A hire firm rents crop-spraying quadcopters to fruit and rice growers by the day. Each drone goes out to a different crew every few days, is driven between fields in a van and is rinsed with a hose at night. Hirers knock the drones over, land them hard and lose small parts. The firm wants a battery quadcopter that one person can set up at the field edge, and whose broken parts its own depot can change.

It already owns packs and chargers, so the drone must take its pack: 44.4 V, 16 Ah, 4.2 kg, with a body 188 mm wide, 210 mm long and 48 mm high, and two XT90 outlets at one end. The drone works outdoors, wet with pesticide and fertiliser.

The maker is a medium-sized equipment firm. It machines, cuts and welds metal, prints and forms plastics, and fits boards and wiring. Outside suppliers cast, forge, extrude, mould plastics and rubber, and coat.

| Need | Target or limit |
|---|---|
| Liquid carried | 10 L, 10 kg |
| Mass ready to fly, tank empty | 14.25 kg |
| Loaded hover on one pack | 0.17 h |
| Power in loaded hover | 3,200 W |
| Full tank sprayed out | within 3 min, at no more than 3 bar |
| Stowed size in the van rack | 850 × 850 mm, 650 mm high |
| Clear height under the belly | at least 80 mm |
| Hard landing | three times the loaded weight, on one side's gear |
| Knock at any spray outlet | 20 N sideways |
| Setting up | one person, no tools, 5 min |
| Factory cost without pack | €2,800 |
| Volume | 400 a year |

## Design

**What the pack and the tank demand**

The pack holds 44.4 × 16 = 710 Wh, of which I use 80%, or 568 Wh. At the mass limit the loaded craft weighs 14.25 + 10 = 24.25 kg, so each of the four rotors lifts 59.5 N. Ideal hover power falls as the disc grows. I allow 61% of the electrical power to reach the air.

| Layout | Hover power at 24.25 kg | Time on 568 Wh | Stowing |
|---|---|---|---|
| 559 mm propellers, fixed arms | 3,880 W | 0.15 h | about 804 mm wide, fits |
| 762 mm propellers, fixed arms | 2,850 W | 0.20 h | about 1,010 mm wide, too big |
| 762 mm propellers, folding arms | 2,850 W | 0.20 h | fits |

The small rotors would save four hinges but miss the flight time. I take 762 mm propellers on a 1,300 mm diagonal, which leaves 919 − 762 = 157 mm between neighbouring discs.

**Getting a metre of frame into the rack**

Arms that fold down would bring each pod onto a landing leg. So they fold sideways through 124° about a vertical pin 302 mm out, each beside the next. With both blades laid back along the arm, the craft stows in about 735 × 705 mm. The navigation puck sets the height at 583 mm.

A latch or loose pin would be quicker, but hirers lose pins and latches wear slack. A captive threaded sleeve draws the two hinge halves together. It comes off its thread in seven turns and slides out along the tube. An O-ring brakes it, and disc springs hold a folded arm where it is left.

At full thrust a rotor lifts an estimated 117 N. At the hinge that gives 117 × 0.348 = 41 N m, and at the outer hub clamp 117 × 0.516 = 60 N m. The 40 × 36 mm carbon tube has a section modulus of 2,160 mm³, so it sees 28 MPa.

**Rotor, motor and blade**

| Per rotor | Needed | Available |
|---|---|---|
| Torque in hover, 2,900 rpm | 2.4 N m | 3 N m rated |
| Torque at 4,000 rpm | 2.4 × (4,000/2,900)² = 4.6 N m | 6 N m peak |
| Speed | 4,000 rpm | 4,440 rpm unloaded at 44.4 V; loaded speed on a sagging pack still to be worked out |

The motor drives the propeller directly. Its lower 6901 bearing is bonded and takes the lift. The upper one floats on a wave washer.

A blade pulls an estimated 3 kN at 4,000 rpm. Its 8 mm shoulder screw sits in double shear between yoke and strap: 3,000 / (2 × 50) = 30 MPa. The blade's plastic eye is weaker: 3,000 / ((22 − 8.2) × 9) = 24 MPa before its grooves and the notch effect, so its fatigue life must be worked out and spin-tested before release.

Carbon blades would be lighter and stiffer, but at 1,600 of each hand a year moulded PPS with 40% glass serves the cost aim. I accept thicker blades, which are estimated to flutter at about 4,900 rpm. A fresh pack at 50.4 V could spin an unloaded motor to 5,040 rpm, so the drives must be set to go no faster than 4,000 rpm.

**Tank, legs and hub as one frame**

The tank hangs between two bent-tube landing frames, and the pack lies on top of it, under the hub. Each frame has a welded rail, and the tank sits on lugs clamped to it, so the liquid's weight does not pull on the threaded inserts. The tank also ties the two frames together when a landing spreads them. The pump and suction line hang under the tank, and the legs are long enough to keep them about 99 mm off the ground.

For the hard landing I use my own mass estimate of 26.2 kg loaded, or 257 N. Three times that on one frame puts 386 N on each leg. The lever from rail to skid is 108 mm: 386 × 108 / 296 mm³ = 141 MPa in the 18 × 1.5 mm tube. The tube is bent and welded in the T4 state, then aged.

Cost decides the tank and the plates. Rotomoulding needs only a cheap tool at 400 a year, where a blow mould would cost far more. The hub plates are 2.28 mm aluminium at 6.2 kg/m². A 3 mm carbon laminate would weigh about 4.7 kg/m² but costs several times as much.

**Moving 10 litres in three minutes**

Four nozzles pass about 1 L/min each, so the tank empties in 2.5 min. At 3 bar that is 20 W of hydraulic power. The pump's shaft gives 0.15 N m at 3,500 rpm, or 55 W.

A nozzle hangs under each rotor on a 14 × 10 mm aluminium rod. A 20 N knock at the tip gives about 24 MPa where the hose enters the rod.

**Pieces and how they are made**

| Pieces | Material | Process | What it asks of the shape |
|---|---|---|---|
| Hub plates, pod covers, battery tray, radar bracket | aluminium 6061 or 5052 | laser cut, some bent | flat blanks, plain bends |
| Pump bracket | stainless 304 | laser cut | flat |
| Board cover | phenolic laminate | routed | flat |
| Arm clamps, canopy brackets, inlet holders, tank hangers, motor bases | 6061-T6 | milled | profiles cut from plate or bar |
| Lock sleeves, tube caps, leg sockets | 6061-T6 | extruded, sawn, machined | one constant section |
| Hinge halves; yokes, straps | 7075-T6 | turned and milled; milled | round blanks; flat plate |
| Stator carriers, bells, rod sockets | 6061-T6 | turned | round |
| Landing frames, rails | 6061-T6 | bent or sawn tube, welded | four bends in one plane |
| Tank | HDPE | rotomoulded | 3 mm wall, round edges |
| Tank necks | HDPE | turned, spin-welded | round |
| Canopy | ASA | vacuum formed | 3° draft |
| Blades, lens, filler cap | PPS-GF40, PC, PP | injection moulded | draft; the cap's thread is cut afterwards |
| Arm grommets, buffers | EPDM | compression moulded | simple parting |

Bought: arm tubes, motor stators and magnet rings, bearings, pump, flow meter, nozzles, fittings, flight controller and radars.

**Keeping current in and spray out**

Two AWG8 leads share the hover current, 3,200 / 44.4 = 72 A. Each arm carries AWG12 wires at 18 A, with its spray hose beside them inside the tube. The drive board sits in a closed room in the motor base, which is also its heat sink. A sponge gasket, wire seals and a vent membrane are there to keep spray out. The motor above is open, with drains.

The canopy sheds spray but has no gasket, and water on the flight controller could bring the craft down. So the controller, power manager, receiver and obstacle radar are bought in sealed cases, the controller's with a vent membrane for its barometer. The power board is lacquered, except in its sockets. Its inlet pads are masked for this, and lacquered once their leads are soldered. Silicone grease fills the hub's power plugs, and neutral-cure silicone covers the small ones.

**Building and mending it**

1. Fit clamps, power board and electronics on the lower plate.
2. Fit the tank with necks, pump, radar and tray, then the landing gear. Screw all this to the plate from above.
3. Build each arm with its pod, and clamp it into the hub over a dowel that sets the rotor upright.
4. Connect looms and hoses, seal the plugs, then close with upper plate and canopy.
5. Fit propellers by hand of rotation, then the pack.

With the canopy and upper plate off, the depot can change an arm by opening two clamps and unplugging its leads and hose. It then seals the new arm's plugs. Three of the arms also carry the puck or an aerial, which must be moved over or renewed.

**Check against the brief**

| Target | Verdict |
|---|---|
| 10 L | to be tested; estimated 10.8 L to the brim |
| 14.25 kg dry | missed; estimated 16.2 kg with wiring |
| 0.17 h hover | to be tested; 568 / 3,200 = 0.18 h |
| 3,200 W | to be tested; about 3,200 W at 26.2 kg, with nothing in hand, and the pump takes 62 W more while spraying; the lighter parts must win this back |
| Emptied in 3 min at 3 bar | to be tested; 2.5 min expected, but nothing caps the pressure if a nozzle clogs, so the pump line needs a relief valve |
| Stowed size | met: about 735 × 705 × 583 mm |
| Clear height | met: about 99 mm, under the lower elbows of the suction line |
| Hard landing | to be tested; leg at 141 MPa, inserts and welds unproven |
| 20 N knock | to be tested; rod at 24 MPa, plastic nozzle holder unproven |
| Set up in 5 min without tools | to be tested; sleeves and blades work by hand |
| €2,800 | not costed; served by the rotomoulded tank, aluminium plates and moulded blades, but the sealed electronics add to it, and carbon plates and blades would add more; every piece must be priced before release |
| 400 a year | not shown; tools are chosen for it, but the maker's hours per craft are still to be worked out |

Weak spots, and what they call for:
- The aluminium plates and thick blades add to the excess mass. If the four rotors reach 4,000 rpm, they still lift an estimated 468 N, 1.8 times the loaded weight. To reach 14.25 kg, 16.2 − 14.25 = 1.95 kg must come out: at most about 0.5 kg through carbon blades and hub plates, and the rest from lighter metal parts, with strength and cost still to be worked out.
- With no gasket on the canopy, the hub relies on sealed cases, lacquer, grease and silicone, which are unproven together. A craft must be hosed from all sides, then opened and found dry inside its cases, plugs and drive rooms. The navigation puck, pump and flow meter sit outside the hub and are not yet specified as sealed, which they must be. So must the open motors' bearings, and their windings need a coating against fertiliser.
- There is no stop button. The transmitter stops the motors, and the pack's switch or plugs isolate the craft. These are reached between the propellers, so only with the rotors at rest, and the flight controller must also be set to stop the motors when a landed craft loses the transmitter's signal.
- The filler cap and both battery leads come right off, and hirers lose small parts. Each needs a tether.

**Too heavy, and still to be proved in the wet**

The model that follows does not have the lighter parts yet, nor a sealed puck, pump and flow meter, nor protected motors, tethers and a relief valve. No craft may be hired out before the hose test is passed, and before its own speed limit and signal-loss stop have been tried with the propellers off. The excess mass holds up series production.

design.py (build123d, millimetres) builds the pieces and their assembly, and ends with product, the parts list, where each made piece names the folder of its shop programs. Its other words: bodies: what moves as one, the first standing still; joins: how the copies of a body hold; joints: a tree, each at 0 in the pose drawn; stops: copies that meet at the end of a range; order: each copy with the way it comes from, and how far; show: about six seconds of the product at work; carries: the load of its use; yearly: how many are made in a year; spec: the ratings, loads, sizes and flows of such a product; drives: what moves each axis; tools: tool points with their payload; balances: it walks, flies, swims or balances; harnesses: wires and cables with their ends, holds and runs, cut to length. Part 1 of 4:

FILE: design.py
"""Ten-litre folding crop-spraying quadcopter. The nose, with the filler, points to -y."""

import functools
import itertools
import math

from build123d import *


# Threads and screws
PITCH = {3: 0.5, 4: 0.7, 5: 0.8, 6: 1.0}
CLEAR = {3: 3.4, 4: 4.5, 5: 5.5}
SINK = {3: 6.72, 4: 8.96}  # heads to ISO 10642
LEAD_IN = 0.5
CLAMP_THREAD, TOP_THREAD, BRACKET_THREAD, COVER_THREAD, CARRIER_THREAD = 7, 7, 5.5, 7.5, 8  # depths of blind threads

# Arms: x runs outward from the middle of the craft, z = 0 on the tube's axis
ROTOR_R = 1300 / 2
ARM_Z = 443
ARM_ANGLES = (225, 315, 45, 135)  # motors 1 to 4
TUBE_D, TUBE_BORE = 40, 36
INNER_TUBE = (78, 272)
OUTER_TUBE = (314, 600)
TUBE_SCREW_R = (238, 339)
TUBE_SCREW_Z = 19.7  # heads lie under the tube's skin, so that the sleeve passes
TUBE_SINK_D = SINK[3] + TUBE_D - 2 * TUBE_SCREW_Z
HOSE_EXIT_R, HOSE_EXIT_D = 540, 14
GROMMET_R, GROMMET_D, GROMMET_T = 162.2, 54, 4
GROMMET_NECK_D, GROMMET_NECK, NOTCH_PLAY = 46, 6, 0.6
PLUG_T, PLUG_BORE = 6, 10  # rubber plug in the tube's end
RUBBER_GRIP, PLASTIC_GRIP = 0.9, 0.2  # interference on the diameter
EXIT_GROMMET_D, EXIT_GROMMET_LIP, EXIT_GROMMET_BORE = 18, 1.5, 11.5
DOWEL_D, DOWEL_L, DOWEL_TIGHT, DOWEL_FREE = 3, 6, 2.98, 3.1  # dowels in hub and pod set the rotor's axis upright
POD_DOWEL_X, DOWEL_NOTCH = -55, 7

# Arm hinge: x = 0 on the butt faces
HINGE_R, PIVOT_Y, FOLD = 302, 15.5, 124
HINGE_D, HINGE_BORE = 43, 22
SPIGOT_D, SPIGOT_BORE = 35.9, 29
SPIGOT_END = (-72, 45)
BORE_STEP = (9, 15)  # the cable way widens between these
FLANGE_D, FLANGE_T = 47, 3.5
LOCK_THREAD, LOCK_PITCH, LOCK_SPAN = 46, 1.5, (-21.5, -11.5)
LOCK_RELIEF_D, LOCK_RELIEF, LOCK_CORD = 44, 2, 1.5  # an O-ring in the thread's relief brakes the sleeve
KNUCKLE_R, KNUCKLE_BLEND, KNUCKLE_ROOM, KNUCKLE_STOCK = 4.5, 2.5, 6.7, 5
DISC, DISC_T, DISC_CONE, DISCS_NESTED = (8, 4.2), 0.4, 0.05, 4  # DIN 2093 A 8, pressed from a cone of 0.2: 840 N
KNUCKLE_W, FORK_W = 10, 24
FORK_GAP = KNUCKLE_W + 2 * (DISCS_NESTED * DISC_T + DISC_CONE)
KNUCKLE_SPAN = (-FORK_GAP / 2, KNUCKLE_W - FORK_GAP / 2)  # the disc springs press it on the lower ear
TONGUE_L, TONGUE_W, TONGUE_PLAY, TONGUE_ROOM = 4.5, 12, 0.2, 5
PIVOT_D, PIVOT_TIGHT, PIVOT_FREE = 4, 3.98, 4.03  # pin, and its reamed holes in fork and knuckle
SLEEVE_D, SLEEVE_SPAN, SLEEVE_LIP_D, SLEEVE_BORE = 51, (-26, 16), 40.4, 43.1
SLEEVE_THREAD_END, SLEEVE_RELIEF, SLEEVE_RELIEF_D = -12, 3, 46.4
SLEEVE_RIBS, SLEEVE_GROOVE = 16, (4, 0.8)
SLEEVE_CLEAR = 60  # slid so far out, it lets the arm fold
SLEEVE_TRAVEL = HOSE_EXIT_R - EXIT_GROMMET_D / 2 - HINGE_R - SLEEVE_SPAN[1]

# Hub
CLAMP_R = (84, 130)
CLAMP_H, CLAMP_W, CLAMP_T, CLAMP_COLUMN, CLAMP_GAP = 24, 64, 8, 53, 0.3
FOOT_T, FOOT_Y, BAR_T = 5, 28.5, 7
CLAMP_SCREW_Y, CLAMP_SCREW_Z, CLAMP_COUNTERBORE, TOP_SCREW_Y = 23.3, 18.8, 6, 15
DECK_Z, PLATE_T = ARM_Z - CLAMP_H, 2.28
BELLY_Z = DECK_Z - PLATE_T
HUB_PLAN = [(0, -161, 300), (72, -157, 35), (141, -88, 16), (125, -62, 20), (125, 62, 20), (141, 88, 16), (74, 155, 35), (0, 169, 60)]  # x, y, radius
UPPER_PLAN = [(0, -112, 0), (50, -112, 15), (74, -125, 10), (118, -81, 10), (118, -62, 10), (110, -48, 15), (110, 48, 15), (118, 62, 10), (118, 81, 10), (74, 125, 10), (50, 112, 15), (0, 112, 0)]
HATCH_PLAN = [(0, -88, 0), (22, -88, 10), (88, -22, 10), (88, 22, 10), (22, 88, 10), (0, 88, 0)]
HOSE_HOLES, HOSE_HOLE_D = [(s * 98, y) for s in (-1, 1) for y in (-34, 28)], 11
LEAD_SLOTS, LEAD_SLOT = [(s * 114, -30) for s in (-1, 1)], (21, 12)
LINING = 1.5  # wall and lips of the grommets in these
BRACKET_X, BRACKET_Y, BRACKET_W, BRACKET_H, BRACKET_HOLES = 103, 47, 7, 8, (3.5, 10)
INLET_AT, INLET_TURN, INLET_Z = (36, 141), 12, 5
XT90, XT90_RECESS = (21, 10), 0.8  # Amass XT90 housing, and the hollow of its grip
HOLDER_W, HOLDER_H, HOLDER_T, HOLDER_SCREW_X, HOLDER_ROOM = 36, 15, 7, 14.3, XT90[0] + 0.3

# Canopy: z = 0 on the lower plate
CANOPY_H, CANOPY_WALL, CANOPY_DRAFT, CANOPY_EDGE, CANOPY_GAP = 63.5, 1.8, 3, 9, 0.3
CANOPY_SIDE, CANOPY_SCREW_Z = HUB_PLAN[3][0], 4.5
CREST = [(-148, 50, 58, 57, 59), (-120, 62, 69, 66, 72), (-80, 76, 81, 77, 83), (-30, 84, 90, 85, 90), (20, 86, 93, 88, 92), (70, 80, 89, 85, 88), (115, 66, 75, 72, 76), (150, 48, 58, 57, 59)]  # y, half width, heights of ridge, valley and crown
CREST_FOOT = 52
INLET_NOTCH = (26, 14, 6.5)  # wide, high, corner

# Electronics in the hub
BOARD_POSTS = [(x, y) for x in (-33, 33) for y in (-33, 33)]
BOARD_PLAN = [(0, -64, 0), (42, -64, 3), (62, -44, 3), (62, -26, 3), (54, -18, 3), (54, 18, 3), (62, 26, 3), (62, 44, 3), (34, 72, 3), (0, 72, 0)]
COVER_PLAN = [(0, -44, 0), (22, -44, 5), (27, -38, 6), (38, -38, 5), (38, 38, 5), (27, 38, 6), (22, 44, 5), (0, 44, 0)]
BOARD_LIFT, BOARD_T, STANDOFF_H, COVER_T, FOAM_T = 4, 2, 8, 2, 1
BOARD_Z = DECK_Z + BOARD_LIFT
COVER_Z = BOARD_Z + BOARD_T + STANDOFF_H
ARM_SIGNS = [(-1, -1), (1, -1), (1, 1), (-1, 1)]
ARM_SOCKET, THROTTLE_SOCKET, INLET_PADS = (50, 35), (31, 51), (15, 63)
INLET_HOLES = (11, 4)  # apart, diameter
CONTROLLER, CONTROLLER_AT = (44, 62, 14), (0, 0, COVER_Z + COVER_T)
SIGNAL_LEAD_D = 3
MANAGER, MANAGER_AT = (32, 42, 13), (-19, -102, DECK_Z)
RECEIVER, RECEIVER_AT = (25, 42, 13), (19, -102, DECK_Z)
FRONT_RADAR, FRONT_RADAR_AT = (70, 11, 42), (0, -147, DECK_Z)

# Motor pod: origin on the shaft, at the height of the arm's axis
POD_D, POD_BOTTOM, POD_TOP, POD_WALL, POD_CEILING = 88, -13, 11, 2.5, 7.5
POD_NECK_W, POD_NECK_X, POD_CLAMP_X = 58, OUTER_TUBE[1] - ROTOR_R, -92
POD_ROOM_X, POD_ROOM_W = -46, 46
CRADLE_D, CRADLE_GAP, CRADLE_EAR, CAP_EAR = 46, 0.5, 7, 5.5
CRADLE_SCREWS = [(x, y) for x in (-85, -57) for y in (-25.5, 25.5)]
SCALLOP_X, SCALLOP_Y, SCALLOP_R = -71, 32.5, 9
CAP_WINDOWS, CAP_WINDOW, TUBE_CAP_L = (-81, -63), (24, 8), 41
LOOM_HOLE_D, LOOM_HOLE_Z = 14, -3
POD_COVER_T, POD_SCREW_R, POD_SCREW_ANGLES = 2.66, 39.5, (45, 135, 225, 315)
POD_VENT_X, POD_VENT_D, MEMBRANE = 34, 3, (10, 0.3)
POD_GASKET_T, POD_GASKET_SQUEEZE = 1.5, 0.5  # closed-cell EPDM sponge
POD_LAND_D, POD_GASKET_EYE = 5, (8.6, 5.2)  # the cover's screws tighten it on four lands that stand in the gasket's eyes
POD_FLOOR = POD_BOTTOM - POD_GASKET_T + POD_GASKET_SQUEEZE
POD_UNDER = POD_FLOOR - POD_COVER_T
FIN_Z, FIN_GAP, FIN_DEPTH, FIN_R = (-10, -6, -2), 2, 1.2, 52  # cooling grooves in the outer side
LENS_X, LENS, LENS_H, LENS_RIM = -36, (34, 13), 10, 1.5
DRIVE_D, DRIVE_T, DRIVE_TOP = 81, 1.6, 3.7
DRIVE_SCREW_R, DRIVE_SCREW_ANGLES, DRIVE_THREAD = 36.5, (15, 105, 255), 4.5
PHASE_R, PHASE_ANGLES, PHASE_HOLE_D = 34, (-30, 0, 30), 7
PHASE_LEAD_D = 4.6  # AWG12 silicone wire
SUPPLY_PAD_X, SIGNAL_SOCKET = -18, (-16.5, 12)  # under the drive board
SUPPLY_HOLES = (8, 2.4)  # apart, diameter
HEAT_PAD, HEAT_PAD_X = (9, 62, 2), 13  # the transistors squeeze it by a quarter

# Motor, 81 x 20 stator
STATOR_D, STATOR_BORE, STATOR_SPAN, SLOTS, MAGNETS = 81, 56, (17, 37), 36, 40
WINDING_HEAD, AIR_GAP = 3.5, 0.4
CARRIER_TOP, CARRIER_FOOT_D, PILOT_D, PILOT_H, PILOT_POCKET = 38, 60, 28, 1.5, 1.7
CARRIER_SCREW_R, CARRIER_SCREW_ANGLES, SPOKE_W, CARRIER_WINDOW = 22.5, (0, 90, 180, 270), 8, (15, 26)
DRAIN_W, DRAIN_H, DRAIN_ANGLES = 10, 2, (45, 135, 225, 315)  # water leaves the carrier's windows under its foot
BEARING_BORE, BEARING_D, BEARING_W, BEARING_SHOULDER = 12, 24, 6, 21  # 6901
BEARING_Z = (14, CARRIER_TOP - BEARING_W)  # the lower one is bonded and takes the lift; the upper one floats on a wave spring
PRELOAD, PRELOAD_GAP = (23.5, 20), 1.2
WAVE_T, WAVE_PRESS = 0.3, 0.2  # strip of a wave washer, and how far it is bent beyond its gap
PRELOAD_Z = BEARING_Z[1] - PRELOAD_GAP
RING_SPAN, RING_BORE = (12, 41), 85.6
BELL_TOP, BELL_WEB_Z, BELL_BOSS_Z, BELL_BOSS_D, BELL_NOSE_D, BELL_RIM_BORE = 46, 43.5, 40, 38, 15.5, 81
BELL_BEVEL, VENTS, VENT_W, VENT_TOP = (6, 1.5), 10, 16, 42.5
SHAFT_END, SHAFT_HEAD_D, SHAFT_HEAD_H, SHAFT_PRESS = BEARING_Z[0] + 0.3, 15, 3, 0.03

# Propeller, 762 x 229: z = 0 on top of the bell
PROP_R, PROP_PITCH, BLADE_PIVOT = 762 / 2, 229, 34
YOKE_T, ROOT_T, WASHER_T, STRAP_T = 9, 9, 1, 4
BLADE_WAVE, WAVE_GAP = (16, 8.4), 1  # the wave washer that gives a blade its friction
POST_TOP = YOKE_T + ROOT_T + 2 * WASHER_T + WAVE_GAP
BLADE_Z = YOKE_T + WASHER_T + ROOT_T / 2
YOKE_END_R, YOKE_WAIST, YOKE_MIDDLE = 11, 22, (27, 36)
ROOT_R, ROOT_W, ROOT_L, BLADE_BOLT = 11, 24, 15, 6
ROOT_DRAFT, ROOT_WEB, ROOT_GROOVE_R, ROOT_GROOVE_W, ROOT_GROOVE_ARC = 0.07, 5, 8.5, 1.2, 200  # the eye is cored under the washers
SHANK_ROW, SHANK_SHARES, SHANK_END_T, SHANK_END_DRAFT = 2, (0.1, 0.7), 2, 2  # the root tapers into the aerofoil, and ends inside it
FLUTES, FLUTE_W, FLUTE_SLOPE = [(6, -6.5), (9, 0), (6, 6.5)], 3, 8  # the shank is cored from below, along the load
BOLT_SHOULDER_D, BOLT_SHOULDER, BOLT_THREAD = 8, 18, 6  # reamed into yoke and strap, it takes a blade's 3 kN in double shear
BOLT_SEAT_Z = POST_TOP + STRAP_T - BOLT_SHOULDER
POST_W, BLADE_HOLE, STRAP_HOLE = 8, 8.2, 8
YOKE_SCREW_Z, YOKE_COUNTERBORE = 6.5, 6
POST_X = BLADE_PIVOT - ROOT_W / 2 - POST_W / 2
PROP_SCREW_R, PROP_SCREW_ANGLES = 31 / 2, (60, 120, 240, 300)
BLADE_ROWS = [(48, 11, -11, 5.4, 0, 0), (58, 12, -14, 5.2, 0, 0.2), (72, 14, -24, 4.8, -1, 0.55), (87, 16, -36, 4.6, -2.5, 0.85), (104, 17, -41, 4.5, -3, 1), (135, 17, -40, 4.5, -1.5, 1),
              (180, 16, -37, 4.4, 0.5, 1), (230, 15, -33, 4.3, 2.5, 1), (280, 13, -28, 3.7, 4, 1), (325, 11, -24, 2.9, 5.5, 1), (355, 10, -21, 2.3, 6.5, 1), (372, 8, -19, 2, 6.5, 1), (PROP_R, 1, -17, 1.6, 5, 1)]  # radius, leading and trailing edge, thickness, rise, share of the pitch
TRAILING_EDGE, BLADE_CAMBER = 0.9, 0.06  # a rotor lifts 65 N at 2900 rpm and 117 N at 4000
ROTOR_HAND = (1, -1, 1, -1)  # 1 is anticlockwise from above
ROTOR_POSE = (-42, 38, -40, 41)
BLADE_LAG = (4, -3, -2, 4)
BLADE_FOLD = 90

# Drop rod and nozzle, in the pod's frame
SOCKET_FLANGE_D, SOCKET_FLANGE_H, SOCKET_D, SOCKET_H, SOCKET_SCREW_Y = 33, 17, 20, 59, 12
ROD_D, ROD_BORE, ROD_SPAN = 14, 10, (-153, -49)
SOCKET_BORE = 12
ROD_SLOT_Z, ROD_SLOT = -93, (28, 7)
VALVE_Z, NOZZLE_CAP_Z, NOZZLE_SEAT_Z, SIEVE_T = -167, -183, -196, 2
ROD_GROOVE_Z, ROD_GROOVE_D, ROD_GROOVE_W, SET_SCREW_L = -148.5, 13, 3.15, 6  # takes the nozzle holder's set screw
UNION_AT, UNION_SLOPE = (-69, 0, -54), 28

# Landing gear
LEG_D, LEG_WALL, LEG_BEND, LEG_LEAN, LEG_SPLAY = 18, 1.5, 36, 24, 14
LEG_X, LEG_Z, LEG_END_Y, LEG_KNEE_Y = 105, 405, 76, 136
BUFFER_D, BUFFER_L, BUFFER_Y = 34, 30, 178
BUFFER_MOUTH = 11  # it springs over the skid
LEG_L = (LEG_Z - BUFFER_D / 2) / math.cos(math.radians(LEG_LEAN))
RAIL_DROP = 158
RAIL_X = LEG_X + RAIL_DROP * math.sin(math.radians(LEG_LEAN))
RAIL_Z = LEG_Z - RAIL_DROP * math.cos(math.radians(LEG_LEAN))
RAIL_HALF = LEG_KNEE_Y + RAIL_DROP * math.tan(math.radians(LEG_SPLAY))
RAIL_END, COPE_D, RAIL_VENT = RAIL_HALF - 4, LEG_D + 0.04, 3
LEG_SOCKET_Y, LEG_SOCKET_L, LEG_SOCKET_W, LEG_SOCKET_D, LEG_SOCKET_FLANGE = 92, 31, 36, 23, 5.5
LEG_SOCKET_SCREWS = [(x, side * y) for x, y in ((-14.7, 12.5), (14.7, 4.5)) for side in (-1, 1)]  # they straddle the arm's outer clamp
PINCH_W, PINCH_Z, PINCH_Y, PINCH_FOOT, SLIT = 12, -14.5, 9, -18.5, 1.5
HANGER_Y, HANGER_W, HANGER_D, HANGER_EAR, HANGER_SCREW_Z, HANGER_GAP = 55, 14, 23, 19.5, 16, 0.3
HANGER_EAR_T, LUG_T, LUG_CORNER = 5.3, 6, 5

# Tank, in the craft's frame
TANK_WALL, TANK_EDGE = 3, 9
TANK_BOTTOM, TANK_BELT, TANK_TOP = 164, 257, 324
TANK_SECTION = [(64, TANK_BOTTOM), (160, TANK_BELT), (129, TANK_TOP)]  # half width, z
TANK_PLAN = [(108, -150), (164, -84), (164, 92), (100, 164)]  # half width, y
TANK_SIDE = [(-72, 162), (0, 162), (170, 204), (170, 330), (-156, 330), (-156, 240)]  # y, z
PUMP_PAD_Z, REAR_STEP_Z, FRONT_STEP_Z = 173.5, 192, 186
TANK_STEPS = [(130, -118, -60, FRONT_STEP_Z, 250), (132, -154, -90, 203, 318), (112, 10, 124, PUMP_PAD_Z, 240), (108, 100, 174, REAR_STEP_Z, 300)]  # wide, from y, to y, from z, to z
STEP_EDGE, STEP_BLEND, HOLLOW_EDGE, SUMP_BLEND = 6, 2, 5, 6
PUMP_RECESS, PUMP_GROOVE = (46, 40, 140, 150, 181), (16, 54, 140, 150, 187)
LUG_TOP, HANGER_BOLT_X = RAIL_Z + LUG_T / 2, 136
HANGER_POCKET_X, HANGER_POCKET_W = 115, 38
TANK_BEAD, TANK_BEAD_R = [(78, 56, 172), (122, 14, 213)], 9
FILLER_AT, FILLER_TILT, NOSE_D, NOSE_CHIN, NOSE_SLOPE = (0, -160, 320), 14, 116, (0, -150, 222), 48
FILLER_NECK_D, FILLER_NECK_H, FILLER_MOUTH, FILLER_PITCH = 106, 21, 90, 3
SUMP_Y, SUMP_D, SUMP_Z, OUTLET_NECK_D, OUTLET_Z, OUTLET_MOUTH, OUTLET_PITCH = -32, 76, 149, 40, 137, 21, 2
NECK_FOOT, NECK_PILOT, NECK_FLARE, UNDERCUT = 2, 2, 2, 0.2
INSERT_HOLE, INSERT_L, INSERT_ROOM = {4: 5.6, 5: 6.4}, {4: 8.1, 5: 9.5}, 0.5  # for heat-set inserts whose knurls are 0.7 wider
PUMP_INSERTS = [(x, y, PUMP_PAD_Z) for x in (-41, 41) for y in (54, 100)]
RADAR_INSERTS = [(x, 156, REAR_STEP_Z) for x in (-30, 30)]
SPARE_INSERTS = [(x, -104, FRONT_STEP_Z) for x in (-50, 50)] + [(x, 2, TANK_BOTTOM) for x in (-41, 41)]
HANGER_INSERTS = [(s * HANGER_BOLT_X, y, LUG_TOP) for s in (1, -1) for y in (-s * HANGER_Y, s * HANGER_Y)]
TRAY_INSERTS = [(x, y, TANK_TOP) for x in (-108, 108) for y in (-62, 100)]
FILLER_CAP_D, FILLER_CAP_H, FILLER_CAP_TOP, FILLER_RIBS = 111.5, 25, 3, 24
FILLER_CORE_D, FILLER_THREAD_L = 102.3, 15
GASKET_T, GASKET_SQUEEZE = 3, 1  # closed-cell EPDM sponge on a 4 mm rim: 85 N, 4.5 N m
BREATHER_AT, BREATHER_D = (-30, -12), 8
OUTLET_CAP_D, OUTLET_CAP_H, OUTLET_CAP_FLOOR, OUTLET_FLUTES, OUTLET_FLUTE_R = 46, 17.5, 5, 12, 4
STRAINER_D, STRAINER_H, STRAINER_WALL, STRAINER_FLANGE = 19, 42, 1.5, (29.5, 1.6)
OUTLET_RING = (30, 2)  # O-ring round the strainer's flange, which stops the cap
OUTLET_CAP_Z = OUTLET_Z - STRAINER_FLANGE[1] - OUTLET_CAP_FLOOR
G_QUARTER, G_QUARTER_PITCH = 13.157, 1.337  # ISO 228 G1/4

# Battery
TRAY_W, TRAY_T, TRAY_Y, TRAY_LIFT = 232, 1.52, 22, 3
LIP_H, LIP_BEND, LIP_PLAY, END_LIP_W, SIDE_LIP_W, LIP_RELIEF = 11, 1.6, 0.5, 170, 34, 3  # lips box the pack in
TRAY_Z = TANK_TOP + TRAY_LIFT
BATTERY_Z = TRAY_Z + TRAY_T
BATTERY_SECTION, BATTERY_L = [(0, 0, 0), (94, 0, 3), (94, 28, 10), (78, 42, 20), (0, 48, 300)], 210
BELT_Y, BELT_W, BELT_T = (-28, 66), 25, 1.5
BELT_SLOT_X, BELT_SLOT = 107, (32, 5)
TRAY_SLOT, TRAY_SLOT_GRID = (58, 10), (84, 24, 2, 8)
OUTLET_X, OUTLET_Y, OUTLET_TOP, PACK_PLUG_L = 50, BATTERY_L / 2 + 7, 30, 22  # the pack's two XT90 sockets

# Pump and plumbing
PUMP_AT = (0, 96, 142)
PUMP_PORT_Y, PUMP_ELBOW_X, PUMP_SEAMS = 30, 51, (-13, 10)
PUMP_PLATE, PUMP_PLATE_Y, PUMP_EAR_R = (92, 50, 3.04), 77, 7
PUMP_SCREWS, PUMP_FOOT_T = [(x, y) for x in (-34, 34) for y in (66, 88)], 4
SUCTION_HOSE, MAIN_HOSE, BRANCH_HOSE = (12, 9), (8, 6), (6, 4)  # outside, bore
FITTING_REACH = {12: 24, 8: 18, 6: 16}  # from a push-in fitting's middle to its mouth
HOSE_GRIP, COLLET_T = 11, 2.5
EYE_D, EYE_HOLE, EYE_W, EYE_OFFSET = 7.5, 3.2, 9, 5.5  # mounting eyes of elbows and tee
BARB_L, BARB_BORE, PUMP_PORT_X = 17, 7, 30
SUMP_ELBOW_Z, RISER_X = 107, 82
METER_D, METER_SPAN, METER_PORT, METER_SCREW_R, METER_SCREW_Z = 32, (-8, 13), 20, 17, -2
TEE_AT = (0, -2, 117)
SPLITTER_AT, SPLITTER_LEAN, SPLITTER_PITCH = (156, -128, 232), 8, 13
HOSE_TIES = (92, 42)  # down the front legs
RADAR, RADAR_X, RADAR_Z = (76, 20, 48), -20, 139  # terrain radar
RADAR_PLATE_T, RADAR_PLATE_W, RADAR_PLATE_Y, RADAR_BEND = 2.28, 76, 176, 2.5
RADAR_SCREWS = [(x, 152) for x in (-30, 8)]  # x, z

# Navigation mast and aerials
MAST_R, MAST_D, MAST_SPAN = 192, 5, (22, 121)
COLLAR_D, COLLAR_W, COLLAR_TOP, COLLAR_BLOCK = 45, 12, 32, (-6, 15)
COLLAR_SLIT_Y, COLLAR_SLIT_FOOT, COLLAR_SCREW_Z, MAST_HOLE_D = 10.5, 15, 27, 5.1
PUCK_D, PUCK_H, PUCK_Z, SEAT_D, SEAT_H = 62, 15, 125, 30, 13
AERIALS = [(1, 190, -66), (3, 210, -39)]  # arm, radius, height of the tip
AERIAL_D, AERIAL_L, AERIAL_Y, CLIP_W, CLIP_WALL = 7, 64, 26, 11, 1.6

X, Y, Z = Vector(1, 0, 0), Vector(0, 1, 0), Vector(0, 0, 1)
ON_BASE = (Align.CENTER, Align.CENTER, Align.MIN)


# ---------------------------------------------------------------- sketches and features that many pieces share

def tan(degrees):
    return math.tan(math.radians(degrees))


def polar(radius, angles):
    return [(radius * math.cos(math.radians(a)), radius * math.sin(math.radians(a))) for a in angles]


def outline(corners):
    """A face through corners (u, v) or (u, v, radius)."""
    turning = sum(a[0] * b[1] - a[1] * b[0] for a, b in zip(corners, [*corners[1:], corners[0]]))
    with BuildSketch() as sketch:
        Polygon(*[c[:2] for c in (corners if turning > 0 else corners[::-1])], align=None)
        for radius in sorted({c[2] for c in corners if len(c) > 2 and c[2]}):
            fillet([v for v in sketch.vertices() if any(c[2:] == (radius,) and math.dist(c[:2], (v.X, v.Y)) < 1e-4 for c in corners)], radius)
    return sketch.sketch


def symmetric(half):
    """The outline whose right half is given."""
    whole = [*half, *[(-c[0], *c[1:]) for c in half[::-1] if c[0]]]
    return outline([c for c in whole if c[0] or (len(c) > 2 and c[2])])


def grown(face, amount, kind=Kind.ARC):
    with BuildSketch() as sketch:
        add(face)
        if amount:
            offset(amount=amount, kind=kind)
    return sketch.sketch


def turned(corners, axis=Axis.Z):
    """Corners (radius, place along the axis), revolved about that axis."""
    across = X if abs(axis.direction.X) < 0.5 else Y
    with BuildPart() as part:
        revolve(Plane(axis.position, x_dir=across, z_dir=across.cross(axis.direction)) * outline(corners), axis)
    return part.part


def spin(corners, axis=Axis.Z, mode=Mode.ADD, at=Location()):
    add(at * turned(corners, axis), mode=mode)


def seats(at, along):
    """One point or a list of them, with z along a hole."""
    return [Plane(Vector(p), z_dir=along) for p in (at if isinstance(at, list) else [at])]


def level(points, z):
    return [(p[0], p[1], z) for p in points]


def rod(at, along, d, length, mode=Mode.ADD):
    with Locations(seats(at, along)):
        Cylinder(d / 2, length, align=ON_BASE, mode=mode)


def hole(at, along, d, depth):
    rod(at, along, d, depth, Mode.SUBTRACT)


def blind_thread(at, along, d, depth):
    """A tapped hole, drilled three pitches deeper."""
    hole(at, along, d, depth)
    hole(at, along, d - PITCH[d], depth + 3 * PITCH[d])


def countersink(at, along, d):
    with Locations(seats(at, along)):
        Cone(d / 2, 0.5, d / 2 - 0.5, align=ON_BASE, mode=Mode.SUBTRACT)


def block(x, y, z, mode=Mode.ADD):
    """A box between two values on each axis."""
    with Locations((min(x), min(y), min(z))):
        Box(abs(x[1] - x[0]), abs(y[1] - y[0]), abs(z[1] - z[0]), align=Align.MIN, mode=mode)


def about(width):
    return -width / 2, width / 2


def ring(d, bore, height):
    with BuildPart() as part:
        Cylinder(d / 2, height, align=ON_BASE)
        hole((0, 0, 0), Z, bore, height)
    return part.part


# ---------------------------------------------------------------- canopy

def inlet_place(side):
    """A battery inlet on the lower plate; its mouth faces +y."""
    return Pos(side * INLET_AT[0], INLET_AT[1], 0) * Rot(0, 0, -side * INLET_TURN)


def canopy_screw_place(side, y):
    """On the canopy's drafted flank, z pointing out."""
    at = (side * (CANOPY_SIDE - CANOPY_SCREW_Z * tan(CANOPY_DRAFT)), y, CANOPY_SCREW_Z)
    return Plane(at, z_dir=(side, 0, tan(CANOPY_DRAFT)))


def crest_section(y, half, ridge, valley, crown, inset):
    """Two ridges with a crown between them."""
    flank = [(half - 1.2 * inset, CREST_FOOT), (0.89 * half - 0.85 * inset, CREST_FOOT + 0.62 * (ridge - inset - CREST_FOOT)),
             (0.77 * half - 0.3 * inset, ridge - inset), (0.63 * half, (ridge + valley) / 2 - inset), (0.45 * half, valley - inset), (0.22 * half, (valley + 2 * crown) / 3 - inset)]
    points = [*flank, (0, crown - inset), *[(-x, z) for x, z in flank[::-1]]]
    with BuildSketch(Plane.XZ.offset(-y)) as sketch:
        with BuildLine():
            add(Edge.make_spline([Vector(p) for p in points], parameters=list(range(len(points)))))
            Line(points[-1], points[0])
        make_face()
    return sketch.sketch


def canopy_shell(inset):
    with BuildPart() as part:
        extrude(grown(symmetric(HUB_PLAN), -inset), CANOPY_H - inset)
        draft(part.faces().filter_by(lambda f: abs(f.normal_at().Z) < 0.1), Plane.XY, CANOPY_DRAFT)
        fillet(part.faces().sort_by(Axis.Z)[-1].edges(), CANOPY_EDGE - inset)
    return part.part


def canopy_crest(inset):
    with BuildPart() as part:
        loft([crest_section(*row, inset) for row in CREST])
    return part.part


@functools.cache
def canopy_body(inset):
    with BuildPart() as part:
        add(canopy_shell(inset))
        add(canopy_crest(inset))
        if inset:  # the sheet thins where it turns up into the crest
            for deck, flank in ((0.75, 0.65), (0.35, 0.87)):
                add(canopy_shell(deck * inset) & canopy_crest(flank * inset))
    return part.part


def arch(d, drop):
    """A round top on straight sides."""
    with BuildSketch() as sketch:
        Circle(d / 2)
        Rectangle(d, drop, align=(Align.CENTER, Align.MAX))
    return sketch.sketch


def make_canopy():
    wide, high, corner = INLET_NOTCH
    with BuildPart() as part:
        add(canopy_body(0))
        add(canopy_body(CANOPY_WALL), mode=Mode.SUBTRACT)
        split(bisect_by=Plane.XY.offset(CANOPY_GAP))
        for angle in ARM_ANGLES:
            wall = Rot(0, 0, angle) * Pos(GROMMET_R + 2, 0, CLAMP_H) * Plane.YZ.location
            extrude(wall * arch(GROMMET_NECK_D + NOTCH_PLAY, CLAMP_H + 1), -14, mode=Mode.SUBTRACT)
        for side in (-1, 1):
            notch = symmetric([(wide / 2, -1), (wide / 2, high, corner)])
            extrude(inlet_place(side) * Plane.XZ.location * notch, -35, mode=Mode.SUBTRACT)
            for y in (-BRACKET_Y, BRACKET_Y):
                seat = canopy_screw_place(side, y)
                hole(seat.origin + seat.z_dir, -seat.z_dir, CLEAR[3], 4)
    return part.part


# ---------------------------------------------------------------- tank

FILLER = Pos(FILLER_AT) * Rot(FILLER_TILT, 0, 0)
OUTLET = Pos(0, SUMP_Y, SUMP_Z) * Rot(180, 0, 0)
FILLER_NECK = (FILLER_NECK_D, FILLER_PITCH, FILLER_NECK_H, FILLER_MOUTH)
OUTLET_NECK = (OUTLET_NECK_D, OUTLET_PITCH, SUMP_Z - OUTLET_Z, OUTLET_MOUTH)


def neck_section(d, pitch, height, mouth):
    """Rim, thread, foot, pilot and bore; z = 0 on the tank's shoulder."""
    r, bore, root = d / 2, mouth / 2, d / 2 - 0.7 * pitch
    return [(root, height), (r, height - 0.7 * pitch), (r, NECK_FOOT), (root, NECK_FOOT), (root, 0), (bore + NECK_PILOT, 0), (bore + NECK_PILOT, -TANK_WALL),
            (bore, -TANK_WALL), (bore, height - NECK_FLARE), (bore + NECK_FLARE, height)]


def make_filler_neck():
    return turned(neck_section(*FILLER_NECK))


def make_outlet_neck():
    return turned(neck_section(*OUTLET_NECK))


def run_out(pitch):
    return 1.5 * pitch


def cap_bore(seat, along, d, pitch, depth, short=0):
    """A cap's thread and its undercut, which ends so far short of the seat."""
    hole(Vector(seat) + along * short, along, d, depth)
    hole(Vector(seat) + along * short, along, d + 2 * UNDERCUT, run_out(pitch) - short)


def pillow(x, y, z, radius, inset):
    """A box with round edges, shrunk by inset."""
    with BuildPart() as part:
        block(*[(min(span) + inset, max(span) - inset) for span in (x, y, z)])
        fillet(part.edges(), radius - inset)
    return part.part


def tank_hull(inset):
    with BuildPart() as part:
        extrude(Plane.XZ * grown(symmetric(TANK_SECTION), -TANK_EDGE), 200, both=True)
        extrude(grown(symmetric(TANK_PLAN), -TANK_EDGE), 400, mode=Mode.INTERSECT)
        extrude(Plane.YZ * grown(outline(TANK_SIDE), -TANK_EDGE), 200, both=True, mode=Mode.INTERSECT)
        offset(amount=TANK_EDGE - inset, kind=Kind.ARC)
    return part.part


def tank_step(wide, y0, y1, z0, z1, inset):
    return pillow(about(wide), (y0, y1), (z0, z1), STEP_EDGE, inset)


def tank_recess(wide, y0, y1, z0, z1, inset):
    return pillow(about(wide), (y0, y1), (z0, z1), HOLLOW_EDGE, -inset)


def tank_nose(inset):
    nose, foot = NOSE_D / 2 - inset, inset - 118
    with BuildPart() as part:
        spin([(0, foot), (nose, foot), (nose, -inset, 4.5 - inset), (0, -inset)], at=FILLER * Rot(0, 0, 90))
        split(bisect_by=Plane(NOSE_CHIN, z_dir=(0, tan(NOSE_SLOPE), 1)).offset(inset), keep=Keep.TOP)
        fillet(part.edges().filter_by(GeomType.ELLIPSE), STEP_EDGE - inset)
    return part.part


def insert_seats():
    """Where each brass insert sits, the way into the wall, and its thread."""
    return ([(Vector(p), Z, 4) for p in PUMP_INSERTS + RADAR_INSERTS + SPARE_INSERTS]
            + [(Vector(p), Z, 5) for p in HANGER_INSERTS] + [(Vector(p), -Z, 5) for p in TRAY_INSERTS])


def tank_hollows(inset):
    """Pump recess, hanger pockets and stiffening beads."""
    hollows = [tank_recess(*PUMP_RECESS, inset)]
    pocket = pillow((HANGER_POCKET_X, 180), about(HANGER_POCKET_W), (190, LUG_TOP), 5, -inset)
    hollows += [Rot(0, 0, turn) * Pos(0, y, 0) * pocket for turn in (0, 180) for y in (-HANGER_Y, HANGER_Y)]
    for side in (-1, 1):
        start, end = (Vector(side * x, y, z) for x, y, z in TANK_BEAD)
        r, length = TANK_BEAD_R + inset, (end - start).length
        hollows.append(Plane(start, z_dir=end - start) * turned([(0, -r), (r, -r, r - 1), (r, length + r, r - 1), (0, length + r)]))
    return hollows


def insert_pins(inset):
    pins = []
    for size in (4, 5):
        r, depth = INSERT_HOLE[size] / 2 + inset, INSERT_L[size] + INSERT_ROOM + inset
        pin = turned([(0, -1), (r, -1), (r, depth, inset), (0, depth)])
        pins += [Plane(at, z_dir=way) * pin for at, way, thread in insert_seats() if thread == size]
    return pins


@functools.cache
def tank_body(inset):
    """The closed moulding's outside, or with an inset its inside."""
    neck = OUTLET_NECK_D / 2 - inset
    with BuildPart() as part:
        add(tank_hull(inset))
        for steps in (TANK_STEPS[:2], TANK_STEPS[3:], TANK_STEPS[2:3]):
            add([tank_step(*step, inset) for step in steps])
            fillet(part.edges(Select.NEW), STEP_BLEND + inset)
        add(tank_nose(inset))
        if inset:  # the wall thins where it turns from the hull into the nose
            add(tank_hull(0.7 * inset) & tank_nose(0.7 * inset))
            add(tank_step(*TANK_STEPS[1], 0.72 * inset) & tank_nose(0.72 * inset))
        spin([(0, SUMP_Z + inset), (neck + 5 + inset / 3, SUMP_Z + inset), (neck + 10 + inset / 5, TANK_BOTTOM - 5 + 0.8 * inset, SUMP_BLEND + inset),
              (SUMP_D / 2, TANK_BOTTOM + 1.1 * inset + 0.5), (0, TANK_BOTTOM + 1.1 * inset + 0.5)], at=Pos(0, SUMP_Y, 0))
        fillet(part.edges(Select.NEW), SUMP_BLEND + inset)
        add(tank_hollows(inset), mode=Mode.SUBTRACT)
        fillet(part.edges(Select.NEW), HOLLOW_EDGE - inset)
        add(tank_recess(*PUMP_GROOVE, inset), mode=Mode.SUBTRACT)
        fillet(part.edges(Select.NEW), HOLLOW_EDGE - inset)
        add(insert_pins(inset), mode=Mode.SUBTRACT)
    return part.part


def make_tank():
    with BuildPart() as part:
        add(tank_body(0))
        add(tank_body(TANK_WALL), mode=Mode.SUBTRACT)
        for place, mouth in ((FILLER, FILLER_MOUTH), (OUTLET, OUTLET_MOUTH)):
            with Locations(place):
                Cylinder(mouth / 2 + NECK_PILOT, 3 * TANK_WALL, mode=Mode.SUBTRACT)
    return part.part


# ---------------------------------------------------------------- blades

def blade_camber(row, share):
    """The point (y, z) of a section's middle line at that share of the chord, from the leading edge."""
    radius, lead, trail, _, rise, twist = row
    chord, slope = lead - trail, twist * PROP_PITCH / (2 * math.pi * radius)
    return lead - share * chord, rise + (0.5 - share) * chord * slope + 4 * BLADE_CAMBER * twist * chord * share * (1 - share)


def blade_section(row, hand):
    points = []
    for step in range(-8, 9):
        share = (1 - math.cos(math.pi * step / 10)) / (1 - math.cos(math.pi * 0.8))
        y, z = blade_camber(row, share)
        half = 1.3 * (row[3] - 0.3) * math.sqrt(share) * (1 - share) + share * TRAILING_EDGE / 2
        points.append(Vector(hand * y, z + math.copysign(half, step)))
    with BuildSketch(Plane.YZ.offset(row[0] - BLADE_PIVOT)) as sketch:
        with BuildLine():
            add(Edge.make_spline(points, parameters=list(range(len(points)))))
            Line(points[-1], points[0])
        make_face()
    return sketch.sketch


def blade_root_plan(inset):
    """The root's outline, drawn in by inset except where the shank goes on."""
    r, half = ROOT_R - inset, ROOT_W / 2 - inset
    with BuildSketch() as sketch:
        with BuildLine():
            Polyline((0, r), (6, half), (ROOT_L, half), (ROOT_L, -half), (6, -half), (0, -r))
            ThreePointArc((0, -r), (-r, 0), (0, r))
        make_face()
    return sketch.sketch


def blade_shank_section(x, edges, thickness, draft, hand):
    """Between two points (y, z) of the parting line, from which its flanks lean in by draft."""
    lead, trail = (Vector(hand * y, z) for y, z in edges)
    lean, half = Vector(hand * draft, 0), Vector(0, hand * thickness / 2)
    with BuildSketch(Plane.YZ.offset(x)) as sketch:
        Polygon(lead, lead - lean + half, trail + lean + half, trail, trail + lean - half, lead - lean - half, align=None)
    return sketch.sketch


def blade(hand):
    """Along +x from its pivot."""
    end = BLADE_ROWS[SHANK_ROW]
    end_x = end[0] - BLADE_PIVOT
    with BuildPart() as part:
        loft([blade_root_plan(0), Pos(0, 0, ROOT_T / 2) * blade_root_plan(ROOT_DRAFT)])
        with BuildSketch(Plane.XY.offset(ROOT_WEB / 2)):
            SlotArc(Edge.make_circle(ROOT_GROOVE_R, start_angle=180 - ROOT_GROOVE_ARC / 2, end_angle=180 + ROOT_GROOVE_ARC / 2), ROOT_GROOVE_W)
        extrude(amount=ROOT_T / 2, taper=-2, mode=Mode.SUBTRACT)
        mirror(about=Plane.XY)
        loft([blade_shank_section(ROOT_L, [(ROOT_W / 2, 0), (-ROOT_W / 2, 0)], ROOT_T, ROOT_DRAFT, hand),
              blade_shank_section(end_x, [blade_camber(end, share) for share in SHANK_SHARES], SHANK_END_T, SHANK_END_DRAFT, hand)])
        loft([blade_section(row, hand) for row in BLADE_ROWS])
        with BuildSketch(Plane((ROOT_L, 0, 0), x_dir=X, z_dir=-Z).rotated((0, FLUTE_SLOPE, 0))):
            for x, y in FLUTES:
                SlotArc(Edge.make_line((x - ROOT_L, y), (end_x - ROOT_L, y)), FLUTE_W)
        extrude(amount=ROOT_T, taper=-2, mode=Mode.SUBTRACT)
        hole((0, 0, -ROOT_T), Z, BLADE_HOLE, 2 * ROOT_T)
    return part.part


def make_blade_ccw():
    return blade(1)


def make_blade_cw():
    return blade(-1)


# ---------------------------------------------------------------- hub

def on_clamps(y):
    """Plan positions of a pair of holes in each of the eight arm clamps."""
    return [tuple(Vector(r, s * y).rotate(Axis.Z, a))[:2] for a in ARM_ANGLES for r in CLAMP_R for s in (-1, 1)]


LEG_SOCKETS = [(s * LEG_X, y) for s in (1, -1) for y in (-s * LEG_SOCKET_Y, s * LEG_SOCKET_Y)]
SOCKET_HOLES = [(x + u * x / LEG_X, y + v) for x, y in LEG_SOCKETS for u, v in LEG_SOCKET_SCREWS]
BRACKETS = [(s, y) for s in (-1, 1) for y in (-BRACKET_Y, BRACKET_Y)]
BRACKET_SCREWS = [(s * (BRACKET_X + x), y) for s, y in BRACKETS for x in BRACKET_HOLES]
HOLDER_SCREWS = [tuple((inlet_place(s) * Pos(x, 0, 0)).position)[:2] for s in (-1, 1) for x in (-HOLDER_SCREW_X, HOLDER_SCREW_X)]
BELLY_SCREWS = on_clamps(FOOT_Y) + BRACKET_SCREWS + HOLDER_SCREWS


def make_lower_plate():
    with BuildPart() as part:
        with BuildSketch():
            add(symmetric(HUB_PLAN))
            with Locations(BELLY_SCREWS + BOARD_POSTS + SOCKET_HOLES):
                Circle(CLEAR[3] / 2, mode=Mode.SUBTRACT)
            with Locations(HOSE_HOLES):
                Circle(HOSE_HOLE_D / 2, mode=Mode.SUBTRACT)
            with Locations(LEAD_SLOTS):
                SlotOverall(*LEAD_SLOT, rotation=90, mode=Mode.SUBTRACT)
        extrude(amount=PLATE_T)
    return part.part


def make_upper_plate():
    with BuildPart() as part:
        with BuildSketch():
            add(symmetric(UPPER_PLAN))
            add(symmetric(HATCH_PLAN), mode=Mode.SUBTRACT)
            with Locations(on_clamps(TOP_SCREW_Y)):
                Circle(CLEAR[3] / 2, mode=Mode.SUBTRACT)
        extrude(amount=PLATE_T)
    return part.part


def make_clamp_saddle():
    foot, column, waist = FOOT_T - CLAMP_H, CLAMP_COLUMN / 2, 22
    with BuildPart() as part:
        with BuildSketch(Plane.YZ):
            add(symmetric([(CLAMP_W / 2, -CLAMP_H), (CLAMP_W / 2, foot, 1), (waist, foot, 3.3), (waist, foot + 5, 3.3), (column, foot + 9, 2), (column, -CLAMP_GAP)]))
            Circle(TUBE_D / 2, mode=Mode.SUBTRACT)
        extrude(amount=CLAMP_T / 2, both=True)
        for side in (-1, 1):
            hole((0, side * FOOT_Y, -CLAMP_H), Z, 3, FOOT_T)
            blind_thread((0, side * CLAMP_SCREW_Y, -CLAMP_GAP), -Z, 3, CLAMP_THREAD)
        hole((0, 0, 0), -Z, DOWEL_TIGHT, CLAMP_H)
    return part.part


def make_clamp_cap():
    bar, column = CLAMP_H - BAR_T, CLAMP_COLUMN / 2
    with BuildPart() as part:
        with BuildSketch(Plane.YZ):
            add(symmetric([(column, CLAMP_GAP), (column, bar, 3.5), (CLAMP_W / 2, bar, 1), (CLAMP_W / 2, CLAMP_H, 1)]))
            Circle(TUBE_D / 2, mode=Mode.SUBTRACT)
        extrude(amount=CLAMP_T / 2, both=True)
        for side in (-1, 1):
            hole((0, side * CLAMP_SCREW_Y, 0), Z, CLEAR[3], CLAMP_H)
            hole((0, side * CLAMP_SCREW_Y, CLAMP_SCREW_Z), Z, CLAMP_COUNTERBORE, BAR_T)
            blind_thread((0, side * TOP_SCREW_Y, CLAMP_H), -Z, 3, TOP_THREAD)
    return part.part


BRACKET_L = CANOPY_SIDE - CANOPY_WALL - BRACKET_X
BRACKET_NOSE = canopy_screw_place(1, 0).offset(0.05 - CANOPY_WALL)


def make_canopy_bracket():
    with BuildPart() as part:
        extrude(Plane.XZ * outline([(0, 0), (BRACKET_L, 0), (BRACKET_L - BRACKET_H * tan(CANOPY_DRAFT), BRACKET_H), (0, BRACKET_H)]), BRACKET_W / 2, both=True)
        for x in BRACKET_HOLES:
            hole((x, 0, 0), Z, 3, BRACKET_H)
        blind_thread(BRACKET_NOSE.origin - X * BRACKET_X, -BRACKET_NOSE.z_dir, 3, BRACKET_THREAD)
    return part.part


def make_inlet_holder():
    """A bridge that lies in the grip of an XT90 housing."""
    with BuildPart() as part:
        with BuildSketch(Plane.XZ):
            add(symmetric([(HOLDER_W / 2, 0), (HOLDER_W / 2, HOLDER_H, 3)]))
            add(symmetric([(HOLDER_ROOM / 2, -1), (HOLDER_ROOM / 2, XT90[1] - XT90_RECESS, 2.5)]), mode=Mode.SUBTRACT)
        extrude(amount=HOLDER_T / 2, both=True)
        for x in (-HOLDER_SCREW_X, HOLDER_SCREW_X):
            blind_thread((x, 0, 0), Z, 3, CLAMP_THREAD)
    return part.part


def post_plate(plan, thickness, hole_d):
    with BuildPart() as part:
        with BuildSketch():
            add(symmetric(plan))
            with Locations(BOARD_POSTS):
                Circle(hole_d / 2, mode=Mode.SUBTRACT)
        extrude(amount=thickness)
    return part.part


def make_power_board():
    apart, d = INLET_HOLES
    with BuildPart() as part:
        add(post_plate(BOARD_PLAN, BOARD_T, 3.2))
        hole([(side * INLET_PADS[0] + x, INLET_PADS[1]) for side in (-1, 1) for x in about(apart)], Z, d, BOARD_T)
    return part.part


def make_board_cover():
    return post_plate(COVER_PLAN, COVER_T, CLEAR[3])


# ---------------------------------------------------------------- arms

def arm_tube(span, screw_r):
    """Along +x from its inner end."""
    with BuildPart() as part:
        with BuildSketch(Plane.YZ):
            Circle(TUBE_D / 2)
            Circle(TUBE_BORE / 2, mode=Mode.SUBTRACT)
        extrude(amount=span[1] - span[0])
        for way in (Z, -Z):
            skin = X * (screw_r - span[0]) + way * TUBE_D / 2
            hole(skin, -way, CLEAR[3], 4)
            countersink(skin, -way, TUBE_SINK_D)
    return part.part


def make_inner_tube():
    with BuildPart() as part:
        add(arm_tube(INNER_TUBE, TUBE_SCREW_R[0]))
        hole((CLAMP_R[0] - INNER_TUBE[0], 0, 0), -Z, DOWEL_FREE, TUBE_D)
    return part.part


def make_outer_tube():
    with BuildPart() as part:
        add(arm_tube(OUTER_TUBE, TUBE_SCREW_R[1]))
        hole((HOSE_EXIT_R - OUTER_TUBE[0], 0, 0), -Z, HOSE_EXIT_D, TUBE_D)
        with BuildSketch():
            with Locations((OUTER_TUBE[1] - OUTER_TUBE[0], 0)):
                SlotOverall(2 * DOWEL_NOTCH, DOWEL_FREE)
        extrude(amount=-TUBE_D, mode=Mode.SUBTRACT)
    return part.part


def make_arm_grommet():
    """Fills the canopy's notch round an arm; z runs along the arm."""
    with BuildPart() as part:
        extrude(arch(GROMMET_D, CLAMP_H + PLATE_T), GROMMET_T)
        fillet(part.edges().group_by(Axis.Z)[-1], 2)
        extrude(arch(GROMMET_NECK_D, CLAMP_H), -GROMMET_NECK)
        hole((0, 0, -GROMMET_NECK), Z, TUBE_D - RUBBER_GRIP, GROMMET_NECK + GROMMET_T)
    return part.part


def make_loom_grommet():
    with BuildPart() as part:
        rod((0, 0, 0), Z, TUBE_BORE + RUBBER_GRIP, PLUG_T)
        hole((0, LOOM_HOLE_Z, 0), Z, PLUG_BORE, PLUG_T)
    return part.part


def hinge_plan(way, knuckle):
    """A hinge half seen along the pivot: butt face, stop face, and the knuckle or the room for the other half's."""
    with BuildSketch() as sketch:
        add(outline([(0, -30), (0, PIVOT_Y), (way * 12, PIVOT_Y + 12 * tan(90 - FOLD / 2)), (way * 12, 30), (way * 80, 30), (way * 80, -30)]))
        with Locations((0, PIVOT_Y)):
            Circle(KNUCKLE_R if knuckle else KNUCKLE_ROOM, mode=Mode.ADD if knuckle else Mode.SUBTRACT)
        if knuckle:
            roots = [(0, PIVOT_Y - KNUCKLE_R, 0), (way * KNUCKLE_R, PIVOT_Y + KNUCKLE_R / 2, 0)]
            fillet([sketch.vertices().sort_by_distance(p)[0] for p in roots], KNUCKLE_BLEND)
    return sketch.sketch

def cable_way(way, end):
    """The bore of a hinge half, from the spigot's end to the knuckle."""
    return [(SPIGOT_BORE / 2 + 1, end), (SPIGOT_BORE / 2, end - way), (SPIGOT_BORE / 2, way * BORE_STEP[1]), (HINGE_BORE / 2, way * BORE_STEP[0]), (HINGE_BORE / 2, -way * KNUCKLE_STOCK)]


FLANGE_X = INNER_TUBE[1] - HINGE_R
COLLAR_X = OUTER_TUBE[0] - HINGE_R
INNER_HINGE_SKIN = [(HINGE_D / 2, KNUCKLE_STOCK), (HINGE_D / 2, LOCK_SPAN[1]), (LOCK_THREAD / 2, LOCK_SPAN[1] - 1.5), (LOCK_THREAD / 2, LOCK_SPAN[0]), (LOCK_RELIEF_D / 2, LOCK_SPAN[0]),
                    (LOCK_RELIEF_D / 2, LOCK_SPAN[0] - LOCK_RELIEF), (LOCK_THREAD / 2, LOCK_SPAN[0] - LOCK_RELIEF), (LOCK_THREAD / 2, FLANGE_X + FLANGE_T), (FLANGE_D / 2, FLANGE_X + FLANGE_T),
                    (FLANGE_D / 2, FLANGE_X), (SPIGOT_D / 2, FLANGE_X), (SPIGOT_D / 2, SPIGOT_END[0] + LEAD_IN), (SPIGOT_D / 2 - LEAD_IN, SPIGOT_END[0])]
OUTER_HINGE_SKIN = [(HINGE_D / 2, -KNUCKLE_STOCK), (HINGE_D / 2, COLLAR_X - 0.3), (HINGE_D / 2 - 0.3, COLLAR_X), (SPIGOT_D / 2, COLLAR_X), (SPIGOT_D / 2, SPIGOT_END[1] - LEAD_IN), (SPIGOT_D / 2 - LEAD_IN, SPIGOT_END[1])]


def make_inner_hinge():
    with BuildPart() as milled:
        extrude(hinge_plan(-1, False), 30, both=True)
        extrude(hinge_plan(-1, True), FORK_W / 2, both=True)
        block((-1, TONGUE_L), (-30, -5), about(TONGUE_W))
        block((-KNUCKLE_ROOM, 10), (5, 30), about(FORK_GAP), Mode.SUBTRACT)
    with BuildPart() as part:
        spin(INNER_HINGE_SKIN + cable_way(-1, SPIGOT_END[0]), Axis.X)
        add(milled.part, mode=Mode.INTERSECT)
        hole((0, PIVOT_Y, -FORK_W), Z, PIVOT_TIGHT, 2 * FORK_W)
        hole((TUBE_SCREW_R[0] - HINGE_R, 0, -TUBE_D / 2), Z, 3, TUBE_D)
    return part.part


def make_outer_hinge():
    with BuildPart() as milled:
        extrude(hinge_plan(1, False), 30, both=True)
        extrude(Pos(0, 0, KNUCKLE_SPAN[0]) * hinge_plan(1, True), KNUCKLE_W, dir=Z)
        block((-1, TONGUE_ROOM), (-30, -5), about(TONGUE_W + TONGUE_PLAY), Mode.SUBTRACT)
    with BuildPart() as part:
        spin(OUTER_HINGE_SKIN + cable_way(1, SPIGOT_END[1]), Axis.X)
        add(milled.part, mode=Mode.INTERSECT)
        hole((0, PIVOT_Y, -FORK_W / 2), Z, PIVOT_FREE, FORK_W)
        hole((TUBE_SCREW_R[1] - HINGE_R, 0, -TUBE_D / 2), Z, 3, TUBE_D)
    return part.part


def sleeve_section():
    wide, deep = SLEEVE_GROOVE
    with BuildSketch() as sketch:
        Circle(SLEEVE_D / 2)
        with PolarLocations(SLEEVE_D / 2, SLEEVE_RIBS):
            RectangleRounded(2 * deep, wide, 0.5, mode=Mode.SUBTRACT)
    return sketch.sketch


SLEEVE_MOUTH = [(SLEEVE_RELIEF_D / 2 + LEAD_IN, SLEEVE_SPAN[0]), (SLEEVE_RELIEF_D / 2, SLEEVE_SPAN[0] + 3 * LEAD_IN), (SLEEVE_RELIEF_D / 2, LOCK_SPAN[0])]


def make_lock_sleeve():
    """Its lip draws the outer half against the inner one, and its bore bridges the butt."""
    start, end = SLEEVE_SPAN
    relief = SLEEVE_THREAD_END + SLEEVE_RELIEF
    with BuildPart() as part:
        extrude(Plane.YZ.offset(start) * sleeve_section(), end - start)
        spin([(0, start), *SLEEVE_MOUTH, (LOCK_THREAD / 2, LOCK_SPAN[0]), (LOCK_THREAD / 2, SLEEVE_THREAD_END), (SLEEVE_RELIEF_D / 2, SLEEVE_THREAD_END), (SLEEVE_RELIEF_D / 2, relief),
              (SLEEVE_BORE / 2 + LEAD_IN, relief), (SLEEVE_BORE / 2, relief + LEAD_IN), (SLEEVE_BORE / 2, COLLAR_X), (SLEEVE_LIP_D / 2, COLLAR_X),
              (SLEEVE_LIP_D / 2, end), (0, end)], Axis.X, Mode.SUBTRACT)
    return part.part


# ---------------------------------------------------------------- motor pod

CARRIER_SCREWS, DRIVE_SCREWS = polar(CARRIER_SCREW_R, CARRIER_SCREW_ANGLES), polar(DRIVE_SCREW_R, DRIVE_SCREW_ANGLES)
POD_SCREWS, PROP_SCREWS = polar(POD_SCREW_R, POD_SCREW_ANGLES), polar(PROP_SCREW_R, PROP_SCREW_ANGLES)
PHASE_LEADS = polar(PHASE_R, PHASE_ANGLES)


def pod_plan(end):
    """The round pod with its neck, out to x = end."""
    with BuildSketch() as sketch:
        Circle(POD_D / 2)
        Rectangle(-end, POD_NECK_W, align=(Align.MAX, Align.CENTER))
        fillet(sketch.vertices().filter_by_position(Axis.X, -POD_D / 2, -1), 10)
        fillet(sketch.vertices().group_by(Axis.X)[0], 3)
    return sketch.sketch


def scallops():
    with BuildSketch() as sketch:
        with Locations((SCALLOP_X, -SCALLOP_Y), (SCALLOP_X, SCALLOP_Y)):
            Circle(SCALLOP_R)
    return sketch.sketch


def cradle_plan():
    with BuildSketch() as sketch:
        add(pod_plan(POD_CLAMP_X))
        add(scallops(), mode=Mode.SUBTRACT)
    return sketch.sketch


def pod_room(posts):
    """The drive's room, round the cover's screw bosses and, near the ceiling, the board's posts"""
    bosses = [(POD_SCREW_R, a) for a in POD_SCREW_ANGLES] + [(DRIVE_SCREW_R, a) for a in DRIVE_SCREW_ANGLES if posts]
    with BuildSketch() as sketch:
        Circle(POD_D / 2 - POD_WALL)
        Rectangle(-POD_ROOM_X, POD_ROOM_W - 6, align=(Align.MAX, Align.CENTER))
        with Locations([Rot(0, 0, a) * Pos(r + 5, 0) for r, a in bosses]):
            SlotCenterToCenter(10, 7, mode=Mode.SUBTRACT)
        offset(amount=-3.3)
        offset(amount=3.3)
    return sketch.sketch


def cradle_section():
    """Across the lower half of the tube clamp."""
    with BuildSketch() as sketch:
        Circle(CRADLE_D / 2)
        Rectangle(POD_NECK_W + 2, 2 * CRADLE_EAR)
        fillet([v for v in sketch.vertices() if abs(v.X) < CRADLE_D / 2 and v.Y < -1], 5)
        split(bisect_by=Plane.XZ.offset(CRADLE_GAP))
        Circle(TUBE_D / 2, mode=Mode.SUBTRACT)
    return sketch.sketch


FIN_X = POD_D / 2 - FIN_DEPTH - FIN_R
